Cabinetmakers and serious home woodworkers lose accuracy when a table saw's blade or fence isn't parallel to the mitre slot. The cut burns, and the board can kick back. They need a table saw alignment gauge: a tool that runs along the slot and compares the distance to the blade or fence at the front and back of the table. The same tool should serve as a thin-rip guide: fixed in the slot ahead of the blade, it gives the board a stop, so that strip after strip comes out equally thick.

The reading comes from a standard 10 mm dial indicator, supplied with the tool and replaceable by the user. Users touch its dial to zero it. Every setting is made with bare fingers, among sawdust, on a cast-iron table that must not be scarred. It is a middle-priced trade tool.

The maker is a small metalworking firm with CNC lathes and mills, saws, presses and a bench for hand assembly. Local suppliers offer castings, extrusions, moulding, sheet work, heat treatment, plating, anodising and catalogue parts.

| Item | Target or limit |
|---|---|
| Mitre slot (T-slot) | 19.05 mm wide, 9.53 deep; lips 6.35 to 6.55 thick; 23.8 wide below them |
| Indicator | 8 mm stem; 58 mm bezel; 26 deep; 111 from rear cap to contact point |
| Surfaces to gauge | 130 to 165 mm from the slot's centre |
| Adjustment of reach, gauging and ripping | 110 mm or more |
| Repeat of a reading after sliding away and back | within 0.02 mm |
| Board's push on the stop | 100 N without slipping |
| Size, ready to gauge | 220 x 115 x 60 mm, for a saw's drawer |
| Mass | 450 g at most |
| Volume | 3,000 a year |

# The design

**What the two jobs ask**

Gauging is light work: the indicator pushes with under 1.5 N, but any looseness in the slot goes straight into the reading. Ripping is the load case: 100 N on the stop, pushing it away from the blade. So the gauge needs a sprung fit for sliding and a hard lock for ripping.

**Decisions**

1. **Two runners, far apart, in one piece with the plate.** A magnetic base on the table would have no tie to the slot, which is the reference. One runner along the whole plate would guide too, but a bump in the slot's wall under its middle would rock it, and the extra metal weighs about 25 g. I keep only the ends. The plate is 100 mm long, and the guiding faces span 94 mm. Necks 18.8 wide enter the 19.05 slot. Flanges 23 wide go under the lips, and the runners are 9.3 deep in a 9.53 slot. Separate runners would need aligning; here one milling set-up cuts both necks.

2. **Sprung balls take up the play.** The necks have 0.25 mm of clearance, which is 25 divisions on the dial. Adjusting screws would need setting for each saw and would bind where the slot narrows. Instead, an M5 ball plunger of about 20 N in each neck presses on the wall nearest the blade. Both necks then bear on the far wall, the same wall that the indicator's force and the board's push load.

3. **Lock screws jack the slide up.** Two M8 thumb screws, 68 mm apart, press on the slot's floor and lift the flanges against the lips, a rise of 0.25 to 0.45 mm. At 0.8 N m each gives 0.8 / (0.2 x 0.008) = 500 N. Brass tips spare the cast iron.

4. **A slotted arm in a channel.** The plate is 10 mm thick. A channel 6 deep takes a 6 mm arm flush and leaves a 4 mm floor for the M6 arm screw. The arm is 28.92 wide in a 29 mm channel, so it slides freely and stays nearly square. A tongue on the floor meets the ends of the arm's slot after 124.5 mm. A millimetre scale is read at the slide's front edge.

5. **The dial lies flat behind a post.** Upright, a 58 mm bezel over the 10 mm plate and 9.3 mm runners makes 77 mm, against 60 allowed. Lying flat, the dial's face is 39 mm above the table. The price is reach: drawn in, the indicator's rear cap meets the arm screw. Raising the indicator over the lock screws, whose knobs stand 14.7 mm above the arm when backed off, would take 14.7 + 26 + 10 + 9.3 = 60 mm before any clearance, so the dial stays low and the gauging travel falls short of the brief. A slender 13 mm collar lifts the knob so that the cap passes under it, which saves 4 mm of travel.

6. **A slit post holds the stem.** A set screw would press on one spot of the stem and could pinch the plunger inside. The 12 mm post has an 8.02 mm bore and a 0.4 mm slit, which an M3 thumb screw draws shut round the stem. Flats on its foot stand in a keyway across the arm and aim the bore.

7. **A ball bearing is the stop.** On a plain pin, 100 N at a friction of 0.3 drags with 30 N; at 172 mm from the slot that twists the gauge with 5 N m. A shielded 606 bearing, 17 mm across, rolls instead. It stands 2 mm past the nose. The screw clamps only its inner ring.

8. **The nose has a foot.** At full reach I estimate that the weight tips the gauge forward with 120 N mm. The balls sit 3.1 mm below the table and work against the far lip's lower edge at 6.35, so they hold back 2 x 20 x 3.25 = 130 N mm, too close to an estimate to count on. A finger on the bezel adds more than that, so the roller screw's head is level with the slide's sole and takes it.

**Strength where it is thin**

- Arm grip: 0.5 N m on the M6 screw gives 0.5 / (0.2 x 0.006) = 417 N. Two faces at a friction of 0.15 hold 125 N.
- The recess for the roller leaves 1.7 mm of arm. With 100 N on the roller's lower edge, 7.2 mm from the middle of that floor, a strip 17.3 mm wide at the washer's edge sees 720 / (17.3 x 1.7² / 6) = 86 MPa. 6061-T6 yields near 275.

**Making 3,000 a year**

- Slide: 6061-T6, milled from flat bar in three set-ups, tumbled, black anodised. The undercuts are open at their ends for a T-slot cutter. A casting die would hardly pay at this number, and die castings anodise unevenly.
- Arm: 6061-T6, milled in two set-ups and black anodised; the scale is cut through the coat so that it shows bright. Slot ends are round for the cutter.
- Post: 6061-T6, turned, then milled, cross-drilled, reamed and slit; black anodised.
- Thumb screws: C360 brass, turned and knurled, with a thread relief at each shoulder.
- Roller screw: 303 stainless, turned, slotted and tumbled.
- Bought: indicator, bearing, ball plungers, M5 and M6 washers, thin M5 nut, M4 x 10 countersunk screw. Nut, countersunk screw and plungers have locking patches.

**Putting it together**

1. Turn the ball plungers in, with a key from behind, until they are flush with the necks.
2. Turn in the two lock screws.
3. Set the bearing on the arm's boss, then fit its screw, washer and nut.
4. Stand the post in the keyway and fix it from below.
5. Lay the arm in the channel; add the M6 washer and the arm screw.
6. With the arm at full reach, slide the indicator's stem into the post, dial up, then turn in the stem screw and tighten it.
7. Check the plunger's free return and the fit in a master slot.

**Check against the brief**

| Target | Verdict |
|---|---|
| Slot | Met: necks 18.8 in 19.05, flanges 23 in 23.8, depth 9.3 in 9.53 mm; necks 6.8 high for lips up to 6.55 |
| Indicator | Met: 8.02 mm bore, 3 mm between its back and the arm; the user slackens the stem screw and draws it out |
| Surfaces at 130 to 165 mm | Met: the contact point reaches from 116 to 183 mm |
| 110 mm adjustment | Ripping: met, 124.5 mm. Gauging: missed, 63 mm, or 67 with the indicator's rim against the post |
| Repeat within 0.02 mm | To be tested, also with sawdust in the slot |
| 100 N on the stop | Met by calculation: 125 N at 0.5 N m and an assumed friction of 0.15, which a pull test with dusty faces has to confirm |
| Size | Met: 199 x 100 x 51 mm, within 220 x 115 x 60 |
| Mass | Met: just under 0.4 kg of the 0.45 allowed (indicator 106 g, aluminium about 157, brass about 112, the rest small) |
| 3,000 a year | Not shown: the processes suit the number, but machine hours and cost have to be worked out against a middle price |
| Bare fingers | Met: four thumb screws and the bezel make every setting |
| Table not scarred | Not shown: the anodised sole, the stainless foot and the plungers' steel balls have to be slid on dusty cast iron; if they mark it, sole and foot need plastic pads, and the plungers plastic tips |

**Trade-offs, and what stays open**

- The indicator has to come off before the arm can use its whole travel.
- Fingers reach only about 0.6 N m on the 18 mm arm knob, so the grip has little in hand. A 24 mm knob would leave 4 mm to the bezel at the shortest gauging reach, instead of 7.
- Ball plungers vary from 15 to 22 N. A weak pair holds back only 98 N mm, and at full reach the nose then rests on its foot. Each must give clearly more than 120 / (2 x 3.25) = 18.5 N, as the 120 is an estimate, so weaker ones have to be sorted out or a stronger type bought.
- If the throat plate under the foot is 0.1 mm low, a nose resting on it tilts the gauge about the plate's front edge, 142 mm away. At the contact point, 20.5 mm up, that shifts the reading 0.1 x 20.5 / 142 = 0.014 mm. A proud throat plate lifts the nose and also shifts it. With 0.02 mm allowed in all, the instructions must have the throat plate levelled first.
- Tightened hard with no stem in the bore, the post's jaws would yield at an estimated 0.26 mm, before the slit shuts. For ripping, the stem screw is left only snug, but nothing enforces that: the slit must be narrowed to 0.2 mm, so that it shuts first.

**Gauging travel: 63 mm where 110 is asked**

The arm screw keeps the contact point at least 116 mm out, so another 110 mm and the arm's 15 mm tail would make the gauge 241 mm long against 220 allowed. Before release the buyer must either accept 63 mm, which covers every surface from 130 to 165 mm, or allow a longer arm and a 241 mm gauge, whose nose would rest on its foot at full reach: the 106 g indicator, 47 mm further out, adds 49 N mm to the 120 that the balls now have to hold back. The model still has the shorter arm, with 63 mm of gauging travel.

design.py (build123d, millimetres) builds the pieces and their assembly, and ends with product, the parts list, where each made piece names the folder of its shop programs. Its other words: bodies: what moves as one, the first standing still; joints: a tree, each at 0 in the pose drawn; after: joints that move first; holds_by: the pair that keeps a setting, or hand, or load; stops: copies that meet at the end of a range; order: each copy with the way it comes from, and how far; show: about six seconds of the product at work; stands: false if it is held, hung or bolted down; mounted: what a wall, door or bench holds; comes_out: pulls right out; carries: the load of its use; yearly: how many are made in a year; spec: the ratings, loads, sizes and flows of such a product.

FILE: design.py
"""Table saw alignment gauge and thin rip guide, drawn upside down: runners up, dial down."""
from math import cos, pi, radians, sin, sqrt, tan

from build123d import *


EDGE, MOUTH = 0.4, 0.2  # chamfers on milled edges and on tapped holes

# Slide: x along the mitre slot, y toward the blade, z = 0 on the saw's table
PLATE_T = 10
FRONT, FRONT_FLAT, REAR = 21.5, 22, -15
FRONT_CORNER, APEX, REAR_CORNER = (44, 17), (50, 2.5), (47, -9.4)
NECK_W, NECK_H = 18.8, 6.8  # 3/4 x 3/8 inch T-slot: 19.05 wide, lips 6.35 to 6.55 thick
FLANGE_W, RUNNER_H = 23, 9.3  # the same slot: undercut 23.8 wide, 9.53 deep
RUNNER_START = 25
EDGE_STOP = 15  # the plate's chamfer ends here, short of the flanges
LOCK_X, LOCK_D, LOCK_PITCH = 34, 8, 1.25  # M8 lock screws jack the flanges against the lips
CLAMP_D, CLAMP_PITCH = 6, 1
CHANNEL_W = 29
TONGUE_L, TONGUE_W, TONGUE_H, TONGUE_GAP = 18, 4, 4, 8  # stops the arm by its slot, with a gap for the screw
SPRUNG_X, SPRUNG_Z = 42.5, 3.1  # 2 x 20 N, high on the slot's wall, hold the arm up: 130 N mm against its weight's 120
SPRUNG_D, SPRUNG_PITCH, SPRUNG_L = 5, 0.8, 14  # ball plunger M5 x 14, set flush with the neck
BALL_D, BALL_STROKE = 3, 0.9

# Arm: x = 0 on the arm screw at full reach, z = 0 on the channel's floor
ARM_W, ARM_T = CHANNEL_W - 0.08, 6
TAIL = 15
NOSE, TAPER_X, TAPER_ANGLE, NOSE_R = -170, -153, 27, 3
NOSE_W = ARM_W - 2 * (TAPER_X - NOSE) * tan(radians(TAPER_ANGLE))
SLOT_W, TRAVEL = 6.5, 124.5  # the full travel is for ripping, with the indicator taken off
ROLLER_X, RECESS_D, RECESS_DEPTH = -163.5, 20, 4.3
BOSS_D, BOSS_H = 8, 0.3  # bears on the roller's inner ring only
POST_X, POST_HOLE, SINK_D, SINK_DEPTH = -147, 4.5, 9, 1  # for ISO 10642 M4
KEY_W, KEY_L, KEY_DEPTH = 9, 18, 1.5  # a keyway across the top aims the post and keeps it from turning
SCALE_L, TICK_DEPTH, TICK_LENGTHS = 125, 0.15, {1: 2.5, 5: 4, 10: 5.5}  # millimetre scale

# Post: a slit clamp, which grips the indicator's stem all round
POST_D, POST_H, POST_EDGE = 12, 20.5, 0.5
POST_THREAD, POST_PITCH = 4, 0.7  # M4 in the foot
FLATS_W, FLATS_H = KEY_W - 0.06, KEY_DEPTH + 0.5  # stand in the arm's keyway
STEM_D, STEM_HEIGHT = 8, 10.5  # the standard indicator stem, 8 h6
STEM_BORE = STEM_D + 0.02  # 8 F7
SLIT_Y, SLIT_W, SLIT_DEPTH = 1.5, 0.4, 7  # off centre to leave metal for the thread; shuts if the clamp is tightened empty
SEAT_Y, SEAT_H, PINCH_HEIGHT = 5, 6.5, 17.5  # the stem screw's flat and axis
PINCH_D, PINCH_PITCH, PINCH_HOLE, PINCH_L = 3, 0.5, 3.4, 8  # M3 stem screw
PINCH_TAPPED = PINCH_L + 2.5 * PINCH_PITCH  # the tap's lead lies beyond the screw's tip
PINCH_DRILLED = PINCH_TAPPED + 1.5 * PINCH_PITCH

# Thumb screws: knobs and collars as (diameter, height)
KNOB_EDGE = 0.6
KNURL_PITCH, KNURL_ANGLE, KNURL_DEPTH = 1.2, 30, 0.3  # DIN 82 diamond knurl
LOCK_KNOB, LOCK_L, LOCK_GAP = (24, 8), 22, 0.5
LOCK_COLLAR = (10, 4)
CLAMP_KNOB, CLAMP_COLLAR, CLAMP_L = (18, 5), (10, 13), 12  # stands above the lock knobs and the indicator's cap
PINCH_KNOB, PINCH_COLLAR = (12, 5), (6, 10)  # stands out past the arm's edge
WASHER_D, WASHER_BORE, WASHER_T = 12, 6.4, 1.6

# Roller: bearing 606-ZZ on a slotted shoulder screw, with a nut on the arm's top
ROLLER_BORE, ROLLER_D, ROLLER_W, INNER_RING_D, SHIELD_D = 6, 17, 6, 9, 14.8
AXLE_HEAD_D, AXLE_HEAD_R = 8.8, 1  # the rounded, tumbled head is the nose's foot when the dial is touched
AXLE_HEAD_H = PLATE_T - ARM_T + RECESS_DEPTH - BOSS_H - ROLLER_W  # level with the slide's sole
DRIVE_W, DRIVE_DEPTH = 1.2, 1
AXLE_D, SHOULDER_L, AXLE_EDGE = ROLLER_BORE - 0.03, 7.7, 0.1  # the shoulder ends 0.3 short of the arm's top
AXLE_THREAD, AXLE_PITCH, AXLE_L = 5, 0.8, 12.5  # M5
ROLLER_WASHER_D, ROLLER_WASHER_BORE, ROLLER_WASHER_T = 10, 5.3, 1
NUT_FLATS, NUT_H = 8, 2.5

# Dial indicator: origin on the plunger's axis under the hand, z toward its back
DIAL_X, STROKE = -108, 10
CASE_D, CASE_TOP, CASE_FOOT = 53, 5.5, -9
BACK_D, BACK_T = 52, 2
BACK_SCREW_R, BACK_SCREW_ANGLE, BACK_SCREW_D = 23, 42, 3.2
RIM_D, RIM_FOOT = 57, -10.5
BEZEL_D, KNURL_TOP, KNURL_FOOT, FLUTES = 58, -12, -17, 150
FACE, WINDOW_D, WINDOW_T, DIAL_T = -18.5, 51, 1, 0.6
STEM_END = -50.5
CAP_D, CAP_END = 7, 40
ROD_D, POINT_D, POINT_ROOT, POINT_TIP = 4.5, 5.4, -64.5, -71
DIAL_D, COUNTER_X, COUNTER_R = 38, -10, 6

# Levels above the floor
STEM_Z = -FACE
ARM_TOP = STEM_Z + STEM_HEIGHT
ARM_Z = ARM_TOP + ARM_T
TABLE_Z = ARM_TOP + PLATE_T
ROLLER_Z = ARM_Z - RECESS_DEPTH + BOSS_H

UP = (Align.CENTER, Align.CENTER, Align.MIN)
DOWN = (Align.CENTER, Align.CENTER, Align.MAX)
FLIP = Rot(180, 0, 0)


def level(part, z):
    """The edges that lie in the plane at height z."""
    return part.edges().filter_by(Plane.XY).filter_by_position(Axis.Z, z - 0.01, z + 0.01)


def slide_outline():
    with BuildSketch() as outline:
        with BuildLine():
            Line((0, FRONT), (FRONT_FLAT, FRONT))
            TangentArc((FRONT_FLAT, FRONT), FRONT_CORNER, tangent=(1, 0))
            Polyline(FRONT_CORNER, APEX, REAR_CORNER)
            TangentArc((0, REAR), REAR_CORNER, tangent=(1, 0))
            mirror(about=Plane.YZ)
        make_face()
    return outline.sketch


def runner_outline():
    """Both runners at their flanges, whose inner corners are clipped at 45 degrees."""
    clip = (FLANGE_W - NECK_W) / 2
    with BuildSketch() as outline:
        with Locations((RUNNER_START, 0)):
            Rectangle(APEX[0], FLANGE_W, align=(Align.MIN, Align.CENTER))
        chamfer(outline.vertices().group_by(Axis.X)[0], clip)
        mirror(about=Plane.YZ)
        add(slide_outline(), mode=Mode.INTERSECT)
    return outline.sketch


def tongue_outline():
    with BuildSketch() as outline:
        SlotOverall(TONGUE_L, TONGUE_W, rotation=90)
    return outline.sketch


def make_slide():
    length = 2 * APEX[0]
    with BuildPart() as slide:
        extrude(slide_outline(), PLATE_T, dir=(0, 0, -1))
        chamfer(level(slide, 0) + level(slide, -PLATE_T), EDGE)
        with BuildSketch():  # square-edged lands under the runners
            with GridLocations(length, 0, 2, 1):
                Rectangle(length - 2 * RUNNER_START, 2 * EDGE_STOP)
            add(slide_outline(), mode=Mode.INTERSECT)
        extrude(amount=-EDGE)
        extrude(runner_outline(), RUNNER_H, dir=(0, 0, 1))
        chamfer(level(slide, RUNNER_H), EDGE)
        with GridLocations(0, NECK_W + FRONT, 1, 2):  # undercuts for the slot's lips
            Box(length, FRONT, NECK_H, align=UP, mode=Mode.SUBTRACT)
        with Locations((0, 0, -PLATE_T)):  # channel for the arm
            Box(CHANNEL_W, length, ARM_T, align=UP, mode=Mode.SUBTRACT)
        with BuildSketch(Plane.XY.offset(ARM_T - PLATE_T)):
            add(tongue_outline())
            Rectangle(CHANNEL_W, TONGUE_GAP, mode=Mode.SUBTRACT)
        extrude(amount=-TONGUE_H)
        with Locations(Pos(0, 0, RUNNER_H), Pos(0, 0, -PLATE_T) * FLIP), GridLocations(2 * LOCK_X, 0, 2, 1):
            CounterSinkHole(LOCK_D / 2, LOCK_D / 2 + MOUTH, counter_sink_angle=90)
        CounterSinkHole(CLAMP_D / 2, CLAMP_D / 2 + MOUTH, counter_sink_angle=90)
        with Locations(Plane.XZ), Locations((-SPRUNG_X, SPRUNG_Z), (SPRUNG_X, SPRUNG_Z)):
            Hole(SPRUNG_D / 2)  # tapped through for a key from behind
    return slide.part


def arm_outline():
    with BuildSketch() as outline:
        with BuildLine():
            Polyline((TAIL, 0), (TAIL, ARM_W / 2), (TAPER_X, ARM_W / 2), (NOSE, NOSE_W / 2), (NOSE, 0))
            mirror(about=Plane.XZ)
        make_face()
        ends = outline.vertices().group_by(Axis.X)
        fillet([v for v in ends[0] + ends[-1] if abs(v.Y) > 1], NOSE_R)
    return outline.sketch


def arm_slot():
    """The slide's tongue meets its ends after TRAVEL."""
    with BuildSketch() as slot, Locations((-TRAVEL / 2, 0)):
        SlotOverall(TRAVEL + TONGUE_L, SLOT_W)
    return slot.sketch


def arm_keyway():
    with BuildSketch() as keyway, Locations((POST_X, 0)):
        SlotOverall(KEY_L, KEY_W, rotation=90)
    return keyway.sketch


def make_arm():
    with BuildPart() as arm:
        extrude(arm_outline(), ARM_T, dir=(0, 0, -1))
        extrude(arm_slot(), ARM_T, dir=(0, 0, -1), mode=Mode.SUBTRACT)
        chamfer(level(arm, 0) + level(arm, -ARM_T), EDGE)
        with Locations((ROLLER_X, 0)):
            Cylinder(RECESS_D / 2, RECESS_DEPTH, align=DOWN, mode=Mode.SUBTRACT)
        with Locations((ROLLER_X, 0, -RECESS_DEPTH)):
            Cylinder(BOSS_D / 2, BOSS_H, align=UP)
            Hole(ROLLER_BORE / 2)
        with Locations((POST_X, 0, -SINK_DEPTH)):
            CounterSinkHole(POST_HOLE / 2, SINK_D / 2, counter_sink_angle=90)
        with BuildSketch(Plane.XY.offset(-ARM_T)):
            add(arm_keyway())
        extrude(amount=KEY_DEPTH, mode=Mode.SUBTRACT)
        for step, length in TICK_LENGTHS.items():  # read at the slide's front edge
            with BuildSketch(Plane.XZ.offset(-ARM_W / 2)):
                with Locations([(-FRONT - mm, -ARM_T) for mm in range(0, SCALE_L + 1, step)]):
                    RegularPolygon(TICK_DEPTH, 4)
            extrude(amount=length, mode=Mode.SUBTRACT)
    return arm.part


def make_post():
    """z = 0 on the arm's top."""
    with BuildPart() as post:
        with Locations((0, 0, -KEY_DEPTH)):
            Cylinder(POST_D / 2, KEY_DEPTH + POST_H, align=UP)
            chamfer(post.edges().filter_by(GeomType.CIRCLE), POST_EDGE)
            Cylinder(POST_THREAD / 2, KEY_DEPTH + STEM_HEIGHT, align=UP, mode=Mode.SUBTRACT)
            with GridLocations(FLATS_W + POST_D, 0, 2, 1):
                Box(POST_D, POST_D, FLATS_H, align=UP, mode=Mode.SUBTRACT)
        with Locations(Plane.YZ), Locations((0, STEM_HEIGHT)):
            Hole(STEM_BORE / 2)
        with Locations((0, SEAT_Y + POST_D / 2, POST_H)):
            Box(POST_D, POST_D, SEAT_H, align=DOWN, mode=Mode.SUBTRACT)
        with Locations((0, SLIT_Y + SLIT_W / 2, POST_H)):
            Box(POST_D, SLIT_W, SLIT_DEPTH, align=DOWN, mode=Mode.SUBTRACT)
        with Locations(Plane((0, SEAT_Y, PINCH_HEIGHT), z_dir=(0, 1, 0))):
            Hole((PINCH_D - PINCH_PITCH) / 2, PINCH_DRILLED)
            Hole(PINCH_D / 2, PINCH_TAPPED)
            Hole(PINCH_HOLE / 2, SEAT_Y - SLIT_Y - SLIT_W / 2)
    return post.part


def thread_relief(d, pitch):
    """Diameter and width of the groove between a thread and its shoulder."""
    return round(d - 1.4 * pitch, 1), max(2 * pitch, 1.5)


def threaded_end(d, pitch, length):
    """Relief, thread and chamfer, from a shoulder at z = 0."""
    relief_d, relief_w = thread_relief(d, pitch)
    with BuildPart() as end:
        Cylinder(relief_d / 2, relief_w, align=UP)
        with Locations((0, 0, relief_w)):
            Cylinder(d / 2, length - relief_w, align=UP)
        chamfer(level(end, length), (d - relief_d) / 2)
    return end.part


def knurled(d, height, edge=KNOB_EDGE, pitch=KNURL_PITCH, depth=KNURL_DEPTH):
    """A chamfered disc with a diamond knurl, below z = 0."""
    grooves, groove = round(pi * d * cos(radians(KNURL_ANGLE)) / pitch), depth * sqrt(2)
    with BuildPart() as disc:
        Cylinder(d / 2, height, align=DOWN)
        chamfer(disc.edges().filter_by(GeomType.CIRCLE), edge)
        with Locations((0, 0, -height / 2)), PolarLocations(d / 2, grooves):
            for lean in (-KNURL_ANGLE, KNURL_ANGLE):
                with Locations(Rot(lean, 0, 0)):
                    Box(groove, groove, 2 * height, rotation=(0, 0, 45), mode=Mode.SUBTRACT)
    return disc.part


def thumb_screw(knob, collar, d, pitch, length):
    """z = 0 on the collar's face."""
    collar_d, collar_h = collar
    with BuildPart() as screw:
        add(Pos(0, 0, -collar_h) * knurled(*knob))
        Cylinder(collar_d / 2, collar_h, align=DOWN)
        add(threaded_end(d, pitch, length))
    return screw.part


def make_lock_screw():
    return thumb_screw(LOCK_KNOB, LOCK_COLLAR, LOCK_D, LOCK_PITCH, LOCK_L)


def make_arm_screw():
    return thumb_screw(CLAMP_KNOB, CLAMP_COLLAR, CLAMP_D, CLAMP_PITCH, CLAMP_L)


def make_stem_screw():
    return thumb_screw(PINCH_KNOB, PINCH_COLLAR, PINCH_D, PINCH_PITCH, PINCH_L)


def make_roller_screw():
    """z = 0 under the head."""
    with BuildPart() as screw:
        Cylinder(AXLE_HEAD_D / 2, AXLE_HEAD_H, align=DOWN)
        fillet(level(screw, -AXLE_HEAD_H), AXLE_HEAD_R)
        Cylinder(AXLE_D / 2, SHOULDER_L, align=UP)
        chamfer(level(screw, SHOULDER_L), AXLE_EDGE)
        add(Pos(0, 0, SHOULDER_L) * threaded_end(AXLE_THREAD, AXLE_PITCH, AXLE_L - SHOULDER_L))
        with Locations((0, 0, -AXLE_HEAD_H)):
            Box(2 * AXLE_HEAD_D, DRIVE_W, DRIVE_DEPTH, align=UP, mode=Mode.SUBTRACT)
    return screw.part


# Bought parts


def ring(outside, bore, z0, z1):
    with BuildPart() as part:
        with BuildSketch(Plane.XY.offset(z0)):
            Circle(outside / 2)
            Circle(bore / 2, mode=Mode.SUBTRACT)
        extrude(amount=z1 - z0)
    return part.part


def fluted(d, count):
    """The section of a straight knurl."""
    with BuildSketch() as section:
        with BuildLine():
            crests = [Vector(d / 2, 0).rotate(Axis.Z, 360 * n / count) for n in range(count + 1)]
            for start, end in zip(crests, crests[1:]):
                SagittaArc(start, end, 0.12)
        make_face()
    return section.sketch


def hex_socket(across_flats, depth, z=0):
    with BuildPart() as socket:
        with BuildSketch(Plane.XY.offset(z)):
            RegularPolygon(across_flats / 2, 6, major_radius=False)
        extrude(amount=-depth)
    return socket.part


def make_washer():
    return ring(WASHER_D, WASHER_BORE, 0, WASHER_T)


def make_roller_washer():
    return ring(ROLLER_WASHER_D, ROLLER_WASHER_BORE, 0, ROLLER_WASHER_T)


def make_roller_nut():
    with BuildPart() as nut:
        with BuildSketch():
            RegularPolygon(NUT_FLATS / 2, 6, major_radius=False)
        extrude(amount=NUT_H)
        Hole(AXLE_THREAD / 2)
    return nut.part


def make_post_screw():
    with BuildPart() as screw:
        Cone(POST_THREAD / 2, 4.48, 2.48, align=DOWN)
        Cylinder(POST_THREAD / 2, 10, align=DOWN)
        chamfer(level(screw, -10), 0.4)
        add(hex_socket(2.5, 1.8), mode=Mode.SUBTRACT)
    return screw.part


def make_roller_inner_ring():
    return ring(INNER_RING_D, ROLLER_BORE, 0, ROLLER_W)


def make_roller():
    with BuildPart() as roller:
        add(ring(ROLLER_D, INNER_RING_D + 0.1, 0, ROLLER_W))
        chamfer(roller.edges().filter_by(GeomType.CIRCLE).group_by(SortBy.RADIUS)[-1], 0.3)
        for face in (0, ROLLER_W):  # shields with rolled, notched rims
            with Locations((0, 0, face)):
                Cylinder(SHIELD_D / 2, 0.5, mode=Mode.SUBTRACT)
                Cylinder(INNER_RING_D / 2 + 0.4, 2, mode=Mode.SUBTRACT)
                Torus(SHIELD_D / 2 - 0.8, 0.45, mode=Mode.SUBTRACT)
                with PolarLocations(SHIELD_D / 2 - 0.4, 9):
                    Box(0.7, 0.3, 1.2, mode=Mode.SUBTRACT)
    return roller.part


def make_plunger_body():
    """z = 0 at the ball's end."""
    with BuildPart() as body:
        Cylinder(SPRUNG_D / 2, SPRUNG_L, align=DOWN)
        chamfer(body.edges().filter_by(GeomType.CIRCLE), 0.5)
        Hole(BALL_D / 2 + 0.02, BALL_D)
        add(hex_socket(2.5, 2, 2 - SPRUNG_L), mode=Mode.SUBTRACT)
    return body.part


def make_plunger_ball():
    with BuildPart() as ball, Locations((0, 0, BALL_STROKE - BALL_D / 2)):
        Sphere(BALL_D / 2)
    return ball.part


BACK_SCREWS = [Pos(sx * BACK_SCREW_R * cos(radians(BACK_SCREW_ANGLE)), sy * BACK_SCREW_R * sin(radians(BACK_SCREW_ANGLE)))
               for sx in (-1, 1) for sy in (-1, 1)]


def make_indicator_case():
    with BuildPart() as case:
        with Locations((0, 0, CASE_FOOT)):
            Cylinder(CASE_D / 2, CASE_TOP - CASE_FOOT, align=UP)
            chamfer(level(case, CASE_TOP), 0.5)
            Cylinder(RIM_D / 2, CASE_FOOT - RIM_FOOT, align=DOWN)
        chamfer(level(case, CASE_FOOT).sort_by(SortBy.RADIUS)[-1], 0.5)
        for d, end in ((STEM_D, STEM_END), (CAP_D, CAP_END)):
            with BuildSketch(Plane.YZ):
                Circle(d / 2)
            extrude(amount=end)
        tips = case.faces().sort_by(Axis.X)
        chamfer(tips[0].edges() + tips[-1].edges(), 0.6)
        with Locations(Plane.YZ):
            Cylinder(ROD_D / 2 + 0.02, -STEM_END, align=DOWN, mode=Mode.SUBTRACT)
    return case.part


def make_indicator_back():
    with BuildPart() as back:
        Cylinder(BACK_D / 2, BACK_T, align=UP)
        chamfer(level(back, BACK_T), 0.5)
        with Locations(BACK_SCREWS):
            Hole(BACK_SCREW_D / 2 + 0.1)
    return back.part


def make_indicator_screw():
    with BuildPart() as screw:
        Cylinder(BACK_SCREW_D / 2, BACK_T - 0.2, align=UP)
        fillet(level(screw, BACK_T - 0.2), 0.6)
        with Locations((0, 0, BACK_T)), PolarLocations(0, 2, 45, 180):
            Box(1.8, 0.45, 1.8, mode=Mode.SUBTRACT)
    return screw.part


def make_indicator_bezel():
    with BuildPart() as bezel:
        add(ring(RIM_D, WINDOW_D, FACE, RIM_FOOT))
        chamfer(bezel.edges().filter_by(GeomType.CIRCLE).group_by(SortBy.RADIUS)[-1], 0.4)
        with BuildSketch(Plane.XY.offset(KNURL_FOOT)):
            add(fluted(BEZEL_D, FLUTES))
            Circle(WINDOW_D / 2, mode=Mode.SUBTRACT)
        extrude(amount=KNURL_TOP - KNURL_FOOT)
    return bezel.part


def make_indicator_window():
    with BuildPart() as window:
        Cylinder(WINDOW_D / 2, WINDOW_T, align=UP)
    return window.part


def make_indicator_scale():
    """100 divisions of 0.01 mm, turned to zero by the bezel"""
    with BuildPart() as scale_ring:
        add(ring(WINDOW_D, DIAL_D + 0.2, 0, DIAL_T))
        with BuildSketch():
            for count, length in ((100, 2), (10, 4)):
                with PolarLocations(WINDOW_D / 2 - 1 - length / 2, count):
                    Rectangle(length, 0.3)
        extrude(amount=0.2, mode=Mode.SUBTRACT)
    return scale_ring.part


def make_indicator_dial():
    """The fixed centre, with the counter's divisions of 1 mm"""
    with BuildPart() as dial:
        Cylinder(DIAL_D / 2, DIAL_T, align=UP)
        with Locations((COUNTER_X, 0)), PolarLocations(COUNTER_R, STROKE):
            Box(1.5, 0.3, 0.2, align=UP, mode=Mode.SUBTRACT)
    return dial.part


def hand(length, height):
    """A pointer on its arbor, z = 0 on the dial."""
    with BuildPart() as pointer:
        Cylinder(0.8, height, align=DOWN)
        with BuildSketch(Plane.XY.offset(-height)):
            Circle(1.3)
            Polygon((-length / 4, -0.7), (length, -0.15), (length, 0.15), (-length / 4, 0.7), align=None)
        extrude(amount=-0.3)
    return pointer.part


def make_indicator_hand():
    return hand(WINDOW_D / 2 - 2, 2)


def make_indicator_counter():
    return hand(COUNTER_R - 1, 0.8)


def make_indicator_plunger():
    """The rod with its contact point: knurled collar, cone and ball."""
    with BuildPart() as plunger:
        with BuildSketch(Plane.YZ.offset(POINT_ROOT)):
            Circle(ROD_D / 2)
        extrude(amount=-POINT_ROOT - STROKE)
        add(Plane.YZ.offset(POINT_ROOT) * knurled(POINT_D, 2, edge=0.25, pitch=0.8, depth=0.15))
        with Locations(Plane.YZ.offset(POINT_TIP + 1)):
            Cone(1.4, 2.2, POINT_ROOT - POINT_TIP - 3, align=UP)
            Sphere(1)
    return plunger.part


GAUGE = Pos(DIAL_X, 0, STEM_Z)
PINCH_AT = (POST_X, SEAT_Y, ARM_TOP - PINCH_HEIGHT)
SPRUNG_AT = [(-NECK_W / 2, side * SPRUNG_X, TABLE_Z + SPRUNG_Z) for side in (-1, 1)]

if __name__ == "__main__":
    lock_screw, plunger_body, plunger_ball = make_lock_screw(), make_plunger_body(), make_plunger_ball()
    indicator_screw = make_indicator_screw()
    assembly = Compound(children=[
        Pos(0, 0, TABLE_Z) * Rot(0, 0, 90) * make_slide(),  # Slide-1
        *[Pos(0, side * LOCK_X, ARM_TOP - LOCK_GAP) * lock_screw for side in (-1, 1)],  # Lock screw
        *[Pos(at) * Rot(0, -90, 0) * plunger_body for at in SPRUNG_AT],  # Plunger body
        *[Pos(at) * Rot(0, -90, 0) * plunger_ball for at in SPRUNG_AT],  # Plunger ball
        Pos(0, 0, ARM_Z) * make_arm(),  # Arm-1
        Pos(0, 0, ARM_TOP - WASHER_T) * make_washer(),  # Washer-1
        Pos(0, 0, ARM_TOP - WASHER_T) * make_arm_screw(),  # Arm screw-1
        Pos(ROLLER_X, 0, ROLLER_Z) * make_roller_inner_ring(),  # Roller inner ring-1
        Pos(ROLLER_X, 0, ROLLER_Z) * make_roller(),  # Roller-1
        Pos(ROLLER_X, 0, ROLLER_Z + ROLLER_W) * FLIP * make_roller_screw(),  # Roller screw-1
        Pos(ROLLER_X, 0, ARM_TOP - ROLLER_WASHER_T) * make_roller_washer(),  # Roller washer-1
        Pos(ROLLER_X, 0, ARM_TOP - ROLLER_WASHER_T) * FLIP * make_roller_nut(),  # Roller nut-1
        Pos(POST_X, 0, ARM_TOP) * Rot(0, 180, 0) * make_post(),  # Post-1
        Pos(POST_X, 0, ARM_Z - SINK_DEPTH) * make_post_screw(),  # Post screw-1
        Pos(PINCH_AT) * Rot(90, 0, 0) * make_stem_screw(),  # Stem screw-1
        GAUGE * make_indicator_case(),  # Indicator case-1
        GAUGE * Pos(0, 0, CASE_TOP) * make_indicator_back(),  # Indicator back-1
        *[GAUGE * Pos(0, 0, CASE_TOP) * at * indicator_screw for at in BACK_SCREWS],  # Indicator screw
        GAUGE * make_indicator_bezel(),  # Indicator bezel-1
        GAUGE * Pos(0, 0, FACE) * make_indicator_window(),  # Indicator window-1
        GAUGE * Pos(0, 0, RIM_FOOT - DIAL_T) * make_indicator_scale(),  # Indicator scale-1
        GAUGE * Pos(0, 0, RIM_FOOT - DIAL_T) * make_indicator_dial(),  # Indicator dial-1
        GAUGE * Pos(0, 0, RIM_FOOT - DIAL_T) * make_indicator_hand(),  # Indicator hand-1
        GAUGE * Pos(COUNTER_X, 0, RIM_FOOT - DIAL_T) * make_indicator_counter(),  # Indicator counter-1
        GAUGE * make_indicator_plunger(),  # Indicator plunger-1
    ])

INDICATOR = "dial indicator 0-10 x 0.01 mm, 8 mm stem, flat back"
BEARING = "ball bearing 606-ZZ, 6 x 17 x 6"
BALL_PLUNGER = "spring ball plunger M5 x 14, hex socket, stainless, heavy spring 15 to 22 N, with locking patch"
CASE = ["Indicator case-1", "Indicator back-1", "Indicator dial-1", *[f"Indicator screw-{n}" for n in (1, 2, 3, 4)]]
BEZEL = ["Indicator bezel-1", "Indicator window-1", "Indicator scale-1"]
WITHDRAW = 40  # takes the contact point out of the post
FORWARD = POST_X + POST_D / 2 + RIM_D / 2 - DIAL_X  # rim against the post: the whole stroke then lies ahead of the roller
LOCK_SEATED = 360 * LOCK_GAP / LOCK_PITCH
X, Z = [1, 0, 0], [0, 0, 1]


def thread(male, d, pitch, start, end):
    return {"male": male, "d": d, "pitch": pitch, "from": start, "to": end}


def male_thread(d, pitch, tip, shoulder=0):
    return [thread(True, d, pitch, [0, 0, shoulder + thread_relief(d, pitch)[1]], [0, 0, tip])]


product = {
    "name": "Table saw alignment gauge",
    "yearly": 3000,
    "pieces": {
        "Slide": {"folder": "slide", "material": "aluminium 6061-T6", "finish": "black anodised",
                  "threads": [thread(False, CLAMP_D, CLAMP_PITCH, [0, 0, ARM_T - PLATE_T], [0, 0, 0]),
                              *[thread(False, LOCK_D, LOCK_PITCH, [x, 0, -PLATE_T], [x, 0, RUNNER_H]) for x in (-LOCK_X, LOCK_X)],
                              *[thread(False, SPRUNG_D, SPRUNG_PITCH, [x, -NECK_W / 2, SPRUNG_Z], [x, NECK_W / 2, SPRUNG_Z])
                                for x in (-SPRUNG_X, SPRUNG_X)]]},
        "Arm": {"folder": "arm", "material": "aluminium 6061-T6", "finish": "black anodised"},
        "Post": {"folder": "post", "material": "aluminium 6061-T6", "finish": "black anodised",
                 "threads": [thread(False, POST_THREAD, POST_PITCH, [0, 0, -KEY_DEPTH], [0, 0, STEM_HEIGHT - STEM_D / 2]),
                             thread(False, PINCH_D, PINCH_PITCH, [0, SLIT_Y, PINCH_HEIGHT], [0, SEAT_Y - PINCH_TAPPED, PINCH_HEIGHT])]},
        "Lock screw": {"folder": "lock_screw", "material": "brass C360", "finish": "brass", "threads": male_thread(LOCK_D, LOCK_PITCH, LOCK_L)},
        "Arm screw": {"folder": "arm_screw", "material": "brass C360", "finish": "brass", "threads": male_thread(CLAMP_D, CLAMP_PITCH, CLAMP_L)},
        "Stem screw": {"folder": "stem_screw", "material": "brass C360", "finish": "brass", "threads": male_thread(PINCH_D, PINCH_PITCH, PINCH_L)},
        "Roller screw": {"folder": "roller_screw", "material": "stainless steel 303", "finish": "stainless steel",
                         "threads": male_thread(AXLE_THREAD, AXLE_PITCH, AXLE_L, SHOULDER_L)},
        "Washer": {"bought": "ISO7089 M6"},
        "Roller washer": {"bought": "ISO7089 M5"},
        "Roller nut": {"bought": "ISO4035 M5 with locking patch"},
        "Post screw": {"bought": "ISO10642 M4x10 with locking patch", "finish": "blackened steel"},
        "Roller": {"bought": BEARING, "material": "bearing steel 100Cr6", "finish": "steel", "grams": 4.5},
        "Roller inner ring": {"bought": BEARING, "material": "bearing steel 100Cr6", "finish": "steel", "grams": 1.5},
        "Plunger body": {"bought": BALL_PLUNGER, "material": "stainless steel 303", "finish": "stainless steel",
                         "threads": [thread(True, SPRUNG_D, SPRUNG_PITCH, [0, 0, 0], [0, 0, -SPRUNG_L])]},
        "Plunger ball": {"bought": BALL_PLUNGER, "material": "stainless steel 420", "finish": "stainless steel"},
        "Indicator case": {"bought": INDICATOR, "finish": "aluminium", "grams": 75},
        "Indicator back": {"bought": INDICATOR, "finish": "black plastic", "grams": 6},
        "Indicator screw": {"bought": INDICATOR, "finish": "brass", "material": "brass C360"},
        "Indicator bezel": {"bought": INDICATOR, "finish": "chrome", "grams": 11},
        "Indicator window": {"bought": INDICATOR, "finish": "clear", "grams": 2.5},
        "Indicator scale": {"bought": INDICATOR, "finish": "white paint", "grams": 1.4},
        "Indicator dial": {"bought": INDICATOR, "finish": "white paint", "grams": 1.8},
        "Indicator hand": {"bought": INDICATOR, "finish": "black paint"},
        "Indicator counter": {"bought": INDICATOR, "finish": "black paint"},
        "Indicator plunger": {"bought": INDICATOR, "finish": "chrome", "grams": 8},
    },
    "bodies": {
        "slide": ["Slide-1"],
        "lock screw 1": ["Lock screw-1"],
        "lock screw 2": ["Lock screw-2"],
        "ball 1": ["Plunger ball-1"],
        "ball 2": ["Plunger ball-2"],
        "arm screw": ["Arm screw-1"],
        "arm": ["Arm-1", "Roller inner ring-1", "Roller screw-1", "Roller washer-1", "Roller nut-1", "Post-1", "Post screw-1"],
        "roller": ["Roller-1"],
        "stem screw": ["Stem screw-1"],
        "indicator": CASE,
        "bezel": BEZEL,
        "plunger": ["Indicator plunger-1"],
        "hand": ["Indicator hand-1"],
        "counter": ["Indicator counter-1"],
    },
    "joints": [
        *[{"name": f"lock {n}", "type": "screw", "on": "slide", "moves": f"lock screw {n}", "at": [0, y, TABLE_Z], "axis": Z,
           "pitch": LOCK_PITCH, "range": [-360 * LOCK_L / LOCK_PITCH, LOCK_SEATED], "comes_out": True} for n, y in ((1, -LOCK_X), (2, LOCK_X))],
        *[{"name": f"ball {n}", "type": "slide", "on": "slide", "moves": f"ball {n}", "at": at, "axis": X,
           "range": [0, BALL_STROKE], "holds_by": "load"} for n, at in enumerate(SPRUNG_AT, 1)],  # sprung inside
        {"name": "arm clamp", "type": "screw", "on": "slide", "moves": "arm screw", "at": [0, 0, ARM_Z], "axis": Z,
         "pitch": CLAMP_PITCH, "range": [-360 * CLAMP_L / CLAMP_PITCH, 0], "comes_out": True},
        # Gauging takes the outer 63 mm, until the indicator's cap is at the arm screw's collar; for ripping the indicator
        # is drawn out of the post at full reach and laid aside, and the arm has its whole travel
        {"name": "reach", "type": "slide", "on": "slide", "moves": "arm", "at": [0, 0, ARM_Z], "axis": X,
         "range": [0, TRAVEL], "after": {"arm clamp": -180, "stem clamp": -180, "indicator": WITHDRAW}, "holds_by": ["Washer-1", "Arm-1"]},
        {"name": "roller", "type": "hinge", "on": "arm", "moves": "roller", "at": [ROLLER_X, 0, ROLLER_Z], "axis": Z},
        {"name": "stem clamp", "type": "screw", "on": "arm", "moves": "stem screw", "at": PINCH_AT, "axis": [0, -1, 0],
         "pitch": PINCH_PITCH, "range": [-360 * PINCH_L / PINCH_PITCH, 0], "comes_out": True},
        {"name": "indicator", "type": "slide", "on": "arm", "moves": "indicator", "at": [POST_X, 0, STEM_Z], "axis": X,
         "range": [FORWARD, WITHDRAW], "comes_out": True, "after": {"stem clamp": -180}, "holds_by": ["Post-1", "Indicator case-1"]},
        {"name": "plunger", "type": "slide", "on": "indicator", "moves": "plunger", "at": [POST_X, 0, STEM_Z], "axis": X,
         "range": [0, STROKE], "holds_by": "load"},  # the work pushes it in and its own spring returns it
        {"name": "zero", "type": "hinge", "on": "indicator", "moves": "bezel", "at": [DIAL_X, 0, STEM_Z], "axis": Z,
         "holds_by": ["Indicator bezel-1", "Indicator case-1"]},
        # The indicator's own train turns both hands from the plunger, the long one once a millimetre
        {"name": "hand", "type": "hinge", "on": "indicator", "moves": "hand", "at": [DIAL_X, 0, STEM_Z], "axis": Z,
         "range": [0, 360 * STROKE], "holds_by": "load"},
        {"name": "counter", "type": "hinge", "on": "indicator", "moves": "counter", "at": [DIAL_X + COUNTER_X, 0, STEM_Z], "axis": Z,
         "range": [-360, 0], "holds_by": "load"},
    ],
    "stops": [
        {"joint": "reach", "at": 0, "between": ["Arm-1", "Slide-1"]},
        {"joint": "reach", "at": TRAVEL, "between": ["Arm-1", "Slide-1"]},
        {"joint": "indicator", "at": FORWARD, "between": ["Indicator case-1", "Post-1"]},
        *[{"joint": f"lock {n}", "at": LOCK_SEATED, "between": [f"Lock screw-{n}", "Slide-1"]} for n in (1, 2)],
    ],
    "order": [
        {"put": ["Slide-1"]},
        *[{"put": [f"Plunger body-{n}", f"Plunger ball-{n}"], "from": X, "travel": 30} for n in (1, 2)],
        {"put": ["Lock screw-1", "Lock screw-2"], "from": [0, 0, -1], "travel": 25},
        {"group": "arm", "steps": [
            {"put": ["Arm-1"]},
            {"put": ["Roller inner ring-1", "Roller-1"], "from": Z, "travel": 10},
            {"put": ["Roller screw-1"], "from": Z, "travel": 15},
            {"put": ["Roller washer-1"], "from": [0, 0, -1], "travel": 10},
            {"put": ["Roller nut-1"], "from": [0, 0, -1], "travel": 10},
            {"put": ["Post-1"], "from": [0, 0, -1], "travel": 10},
            {"put": ["Post screw-1"], "from": Z, "travel": 15},
        ]},
        {"put": ["@arm"], "from": [0, 0, -1], "travel": 25},
        {"put": ["Washer-1"], "from": [0, 0, -1], "travel": 15},
        {"put": ["Arm screw-1"], "from": [0, 0, -1], "travel": 15},
        {"put": [*CASE, *BEZEL, "Indicator plunger-1", "Indicator hand-1", "Indicator counter-1"], "path": [[WITHDRAW, 0, 0], [0, 0, -20]]},
        {"put": ["Stem screw-1"], "from": [0, 1, 0], "travel": 10},
    ],
    "stands": False,
    "mounted": ["Slide-1"],  # it runs along the saw's T-slot, and is fast there only when the lock screws are tight
    "carries": [{"on": ["Roller-1"], "newtons": 100, "way": X}],  # the board, pressed against the roller
    "spec": {"size": [194, 100, 50.5], "grams": 380,
             "loads": [*[{"joint": name, "newton_metres": 1} for name in ("arm clamp", "lock 1", "lock 2")],
                       {"joint": "stem clamp", "newton_metres": 0.3}]},
    "show": [
        {"move": {"lock 1": -720, "lock 2": -720, "arm clamp": -180, "stem clamp": -180}, "seconds": 0.7},
        {"move": {"reach": 40, "indicator": FORWARD}, "seconds": 1},
        {"move": {"arm clamp": 0, "stem clamp": 0, "zero": 45}, "seconds": 0.5},
        {"move": {"plunger": STROKE, "hand": 360 * STROKE, "counter": -360}, "seconds": 1.2},
        {"move": {"plunger": 0, "hand": 0, "counter": 0}, "seconds": 0.8},
        {"move": {"arm clamp": -180, "stem clamp": -180}, "seconds": 0.3},
        {"move": {"reach": 0, "indicator": 0}, "seconds": 0.7},
        {"move": {"arm clamp": 0, "stem clamp": 0, "lock 1": 0, "lock 2": 0, "roller": 360}, "seconds": 0.8},
    ],
}
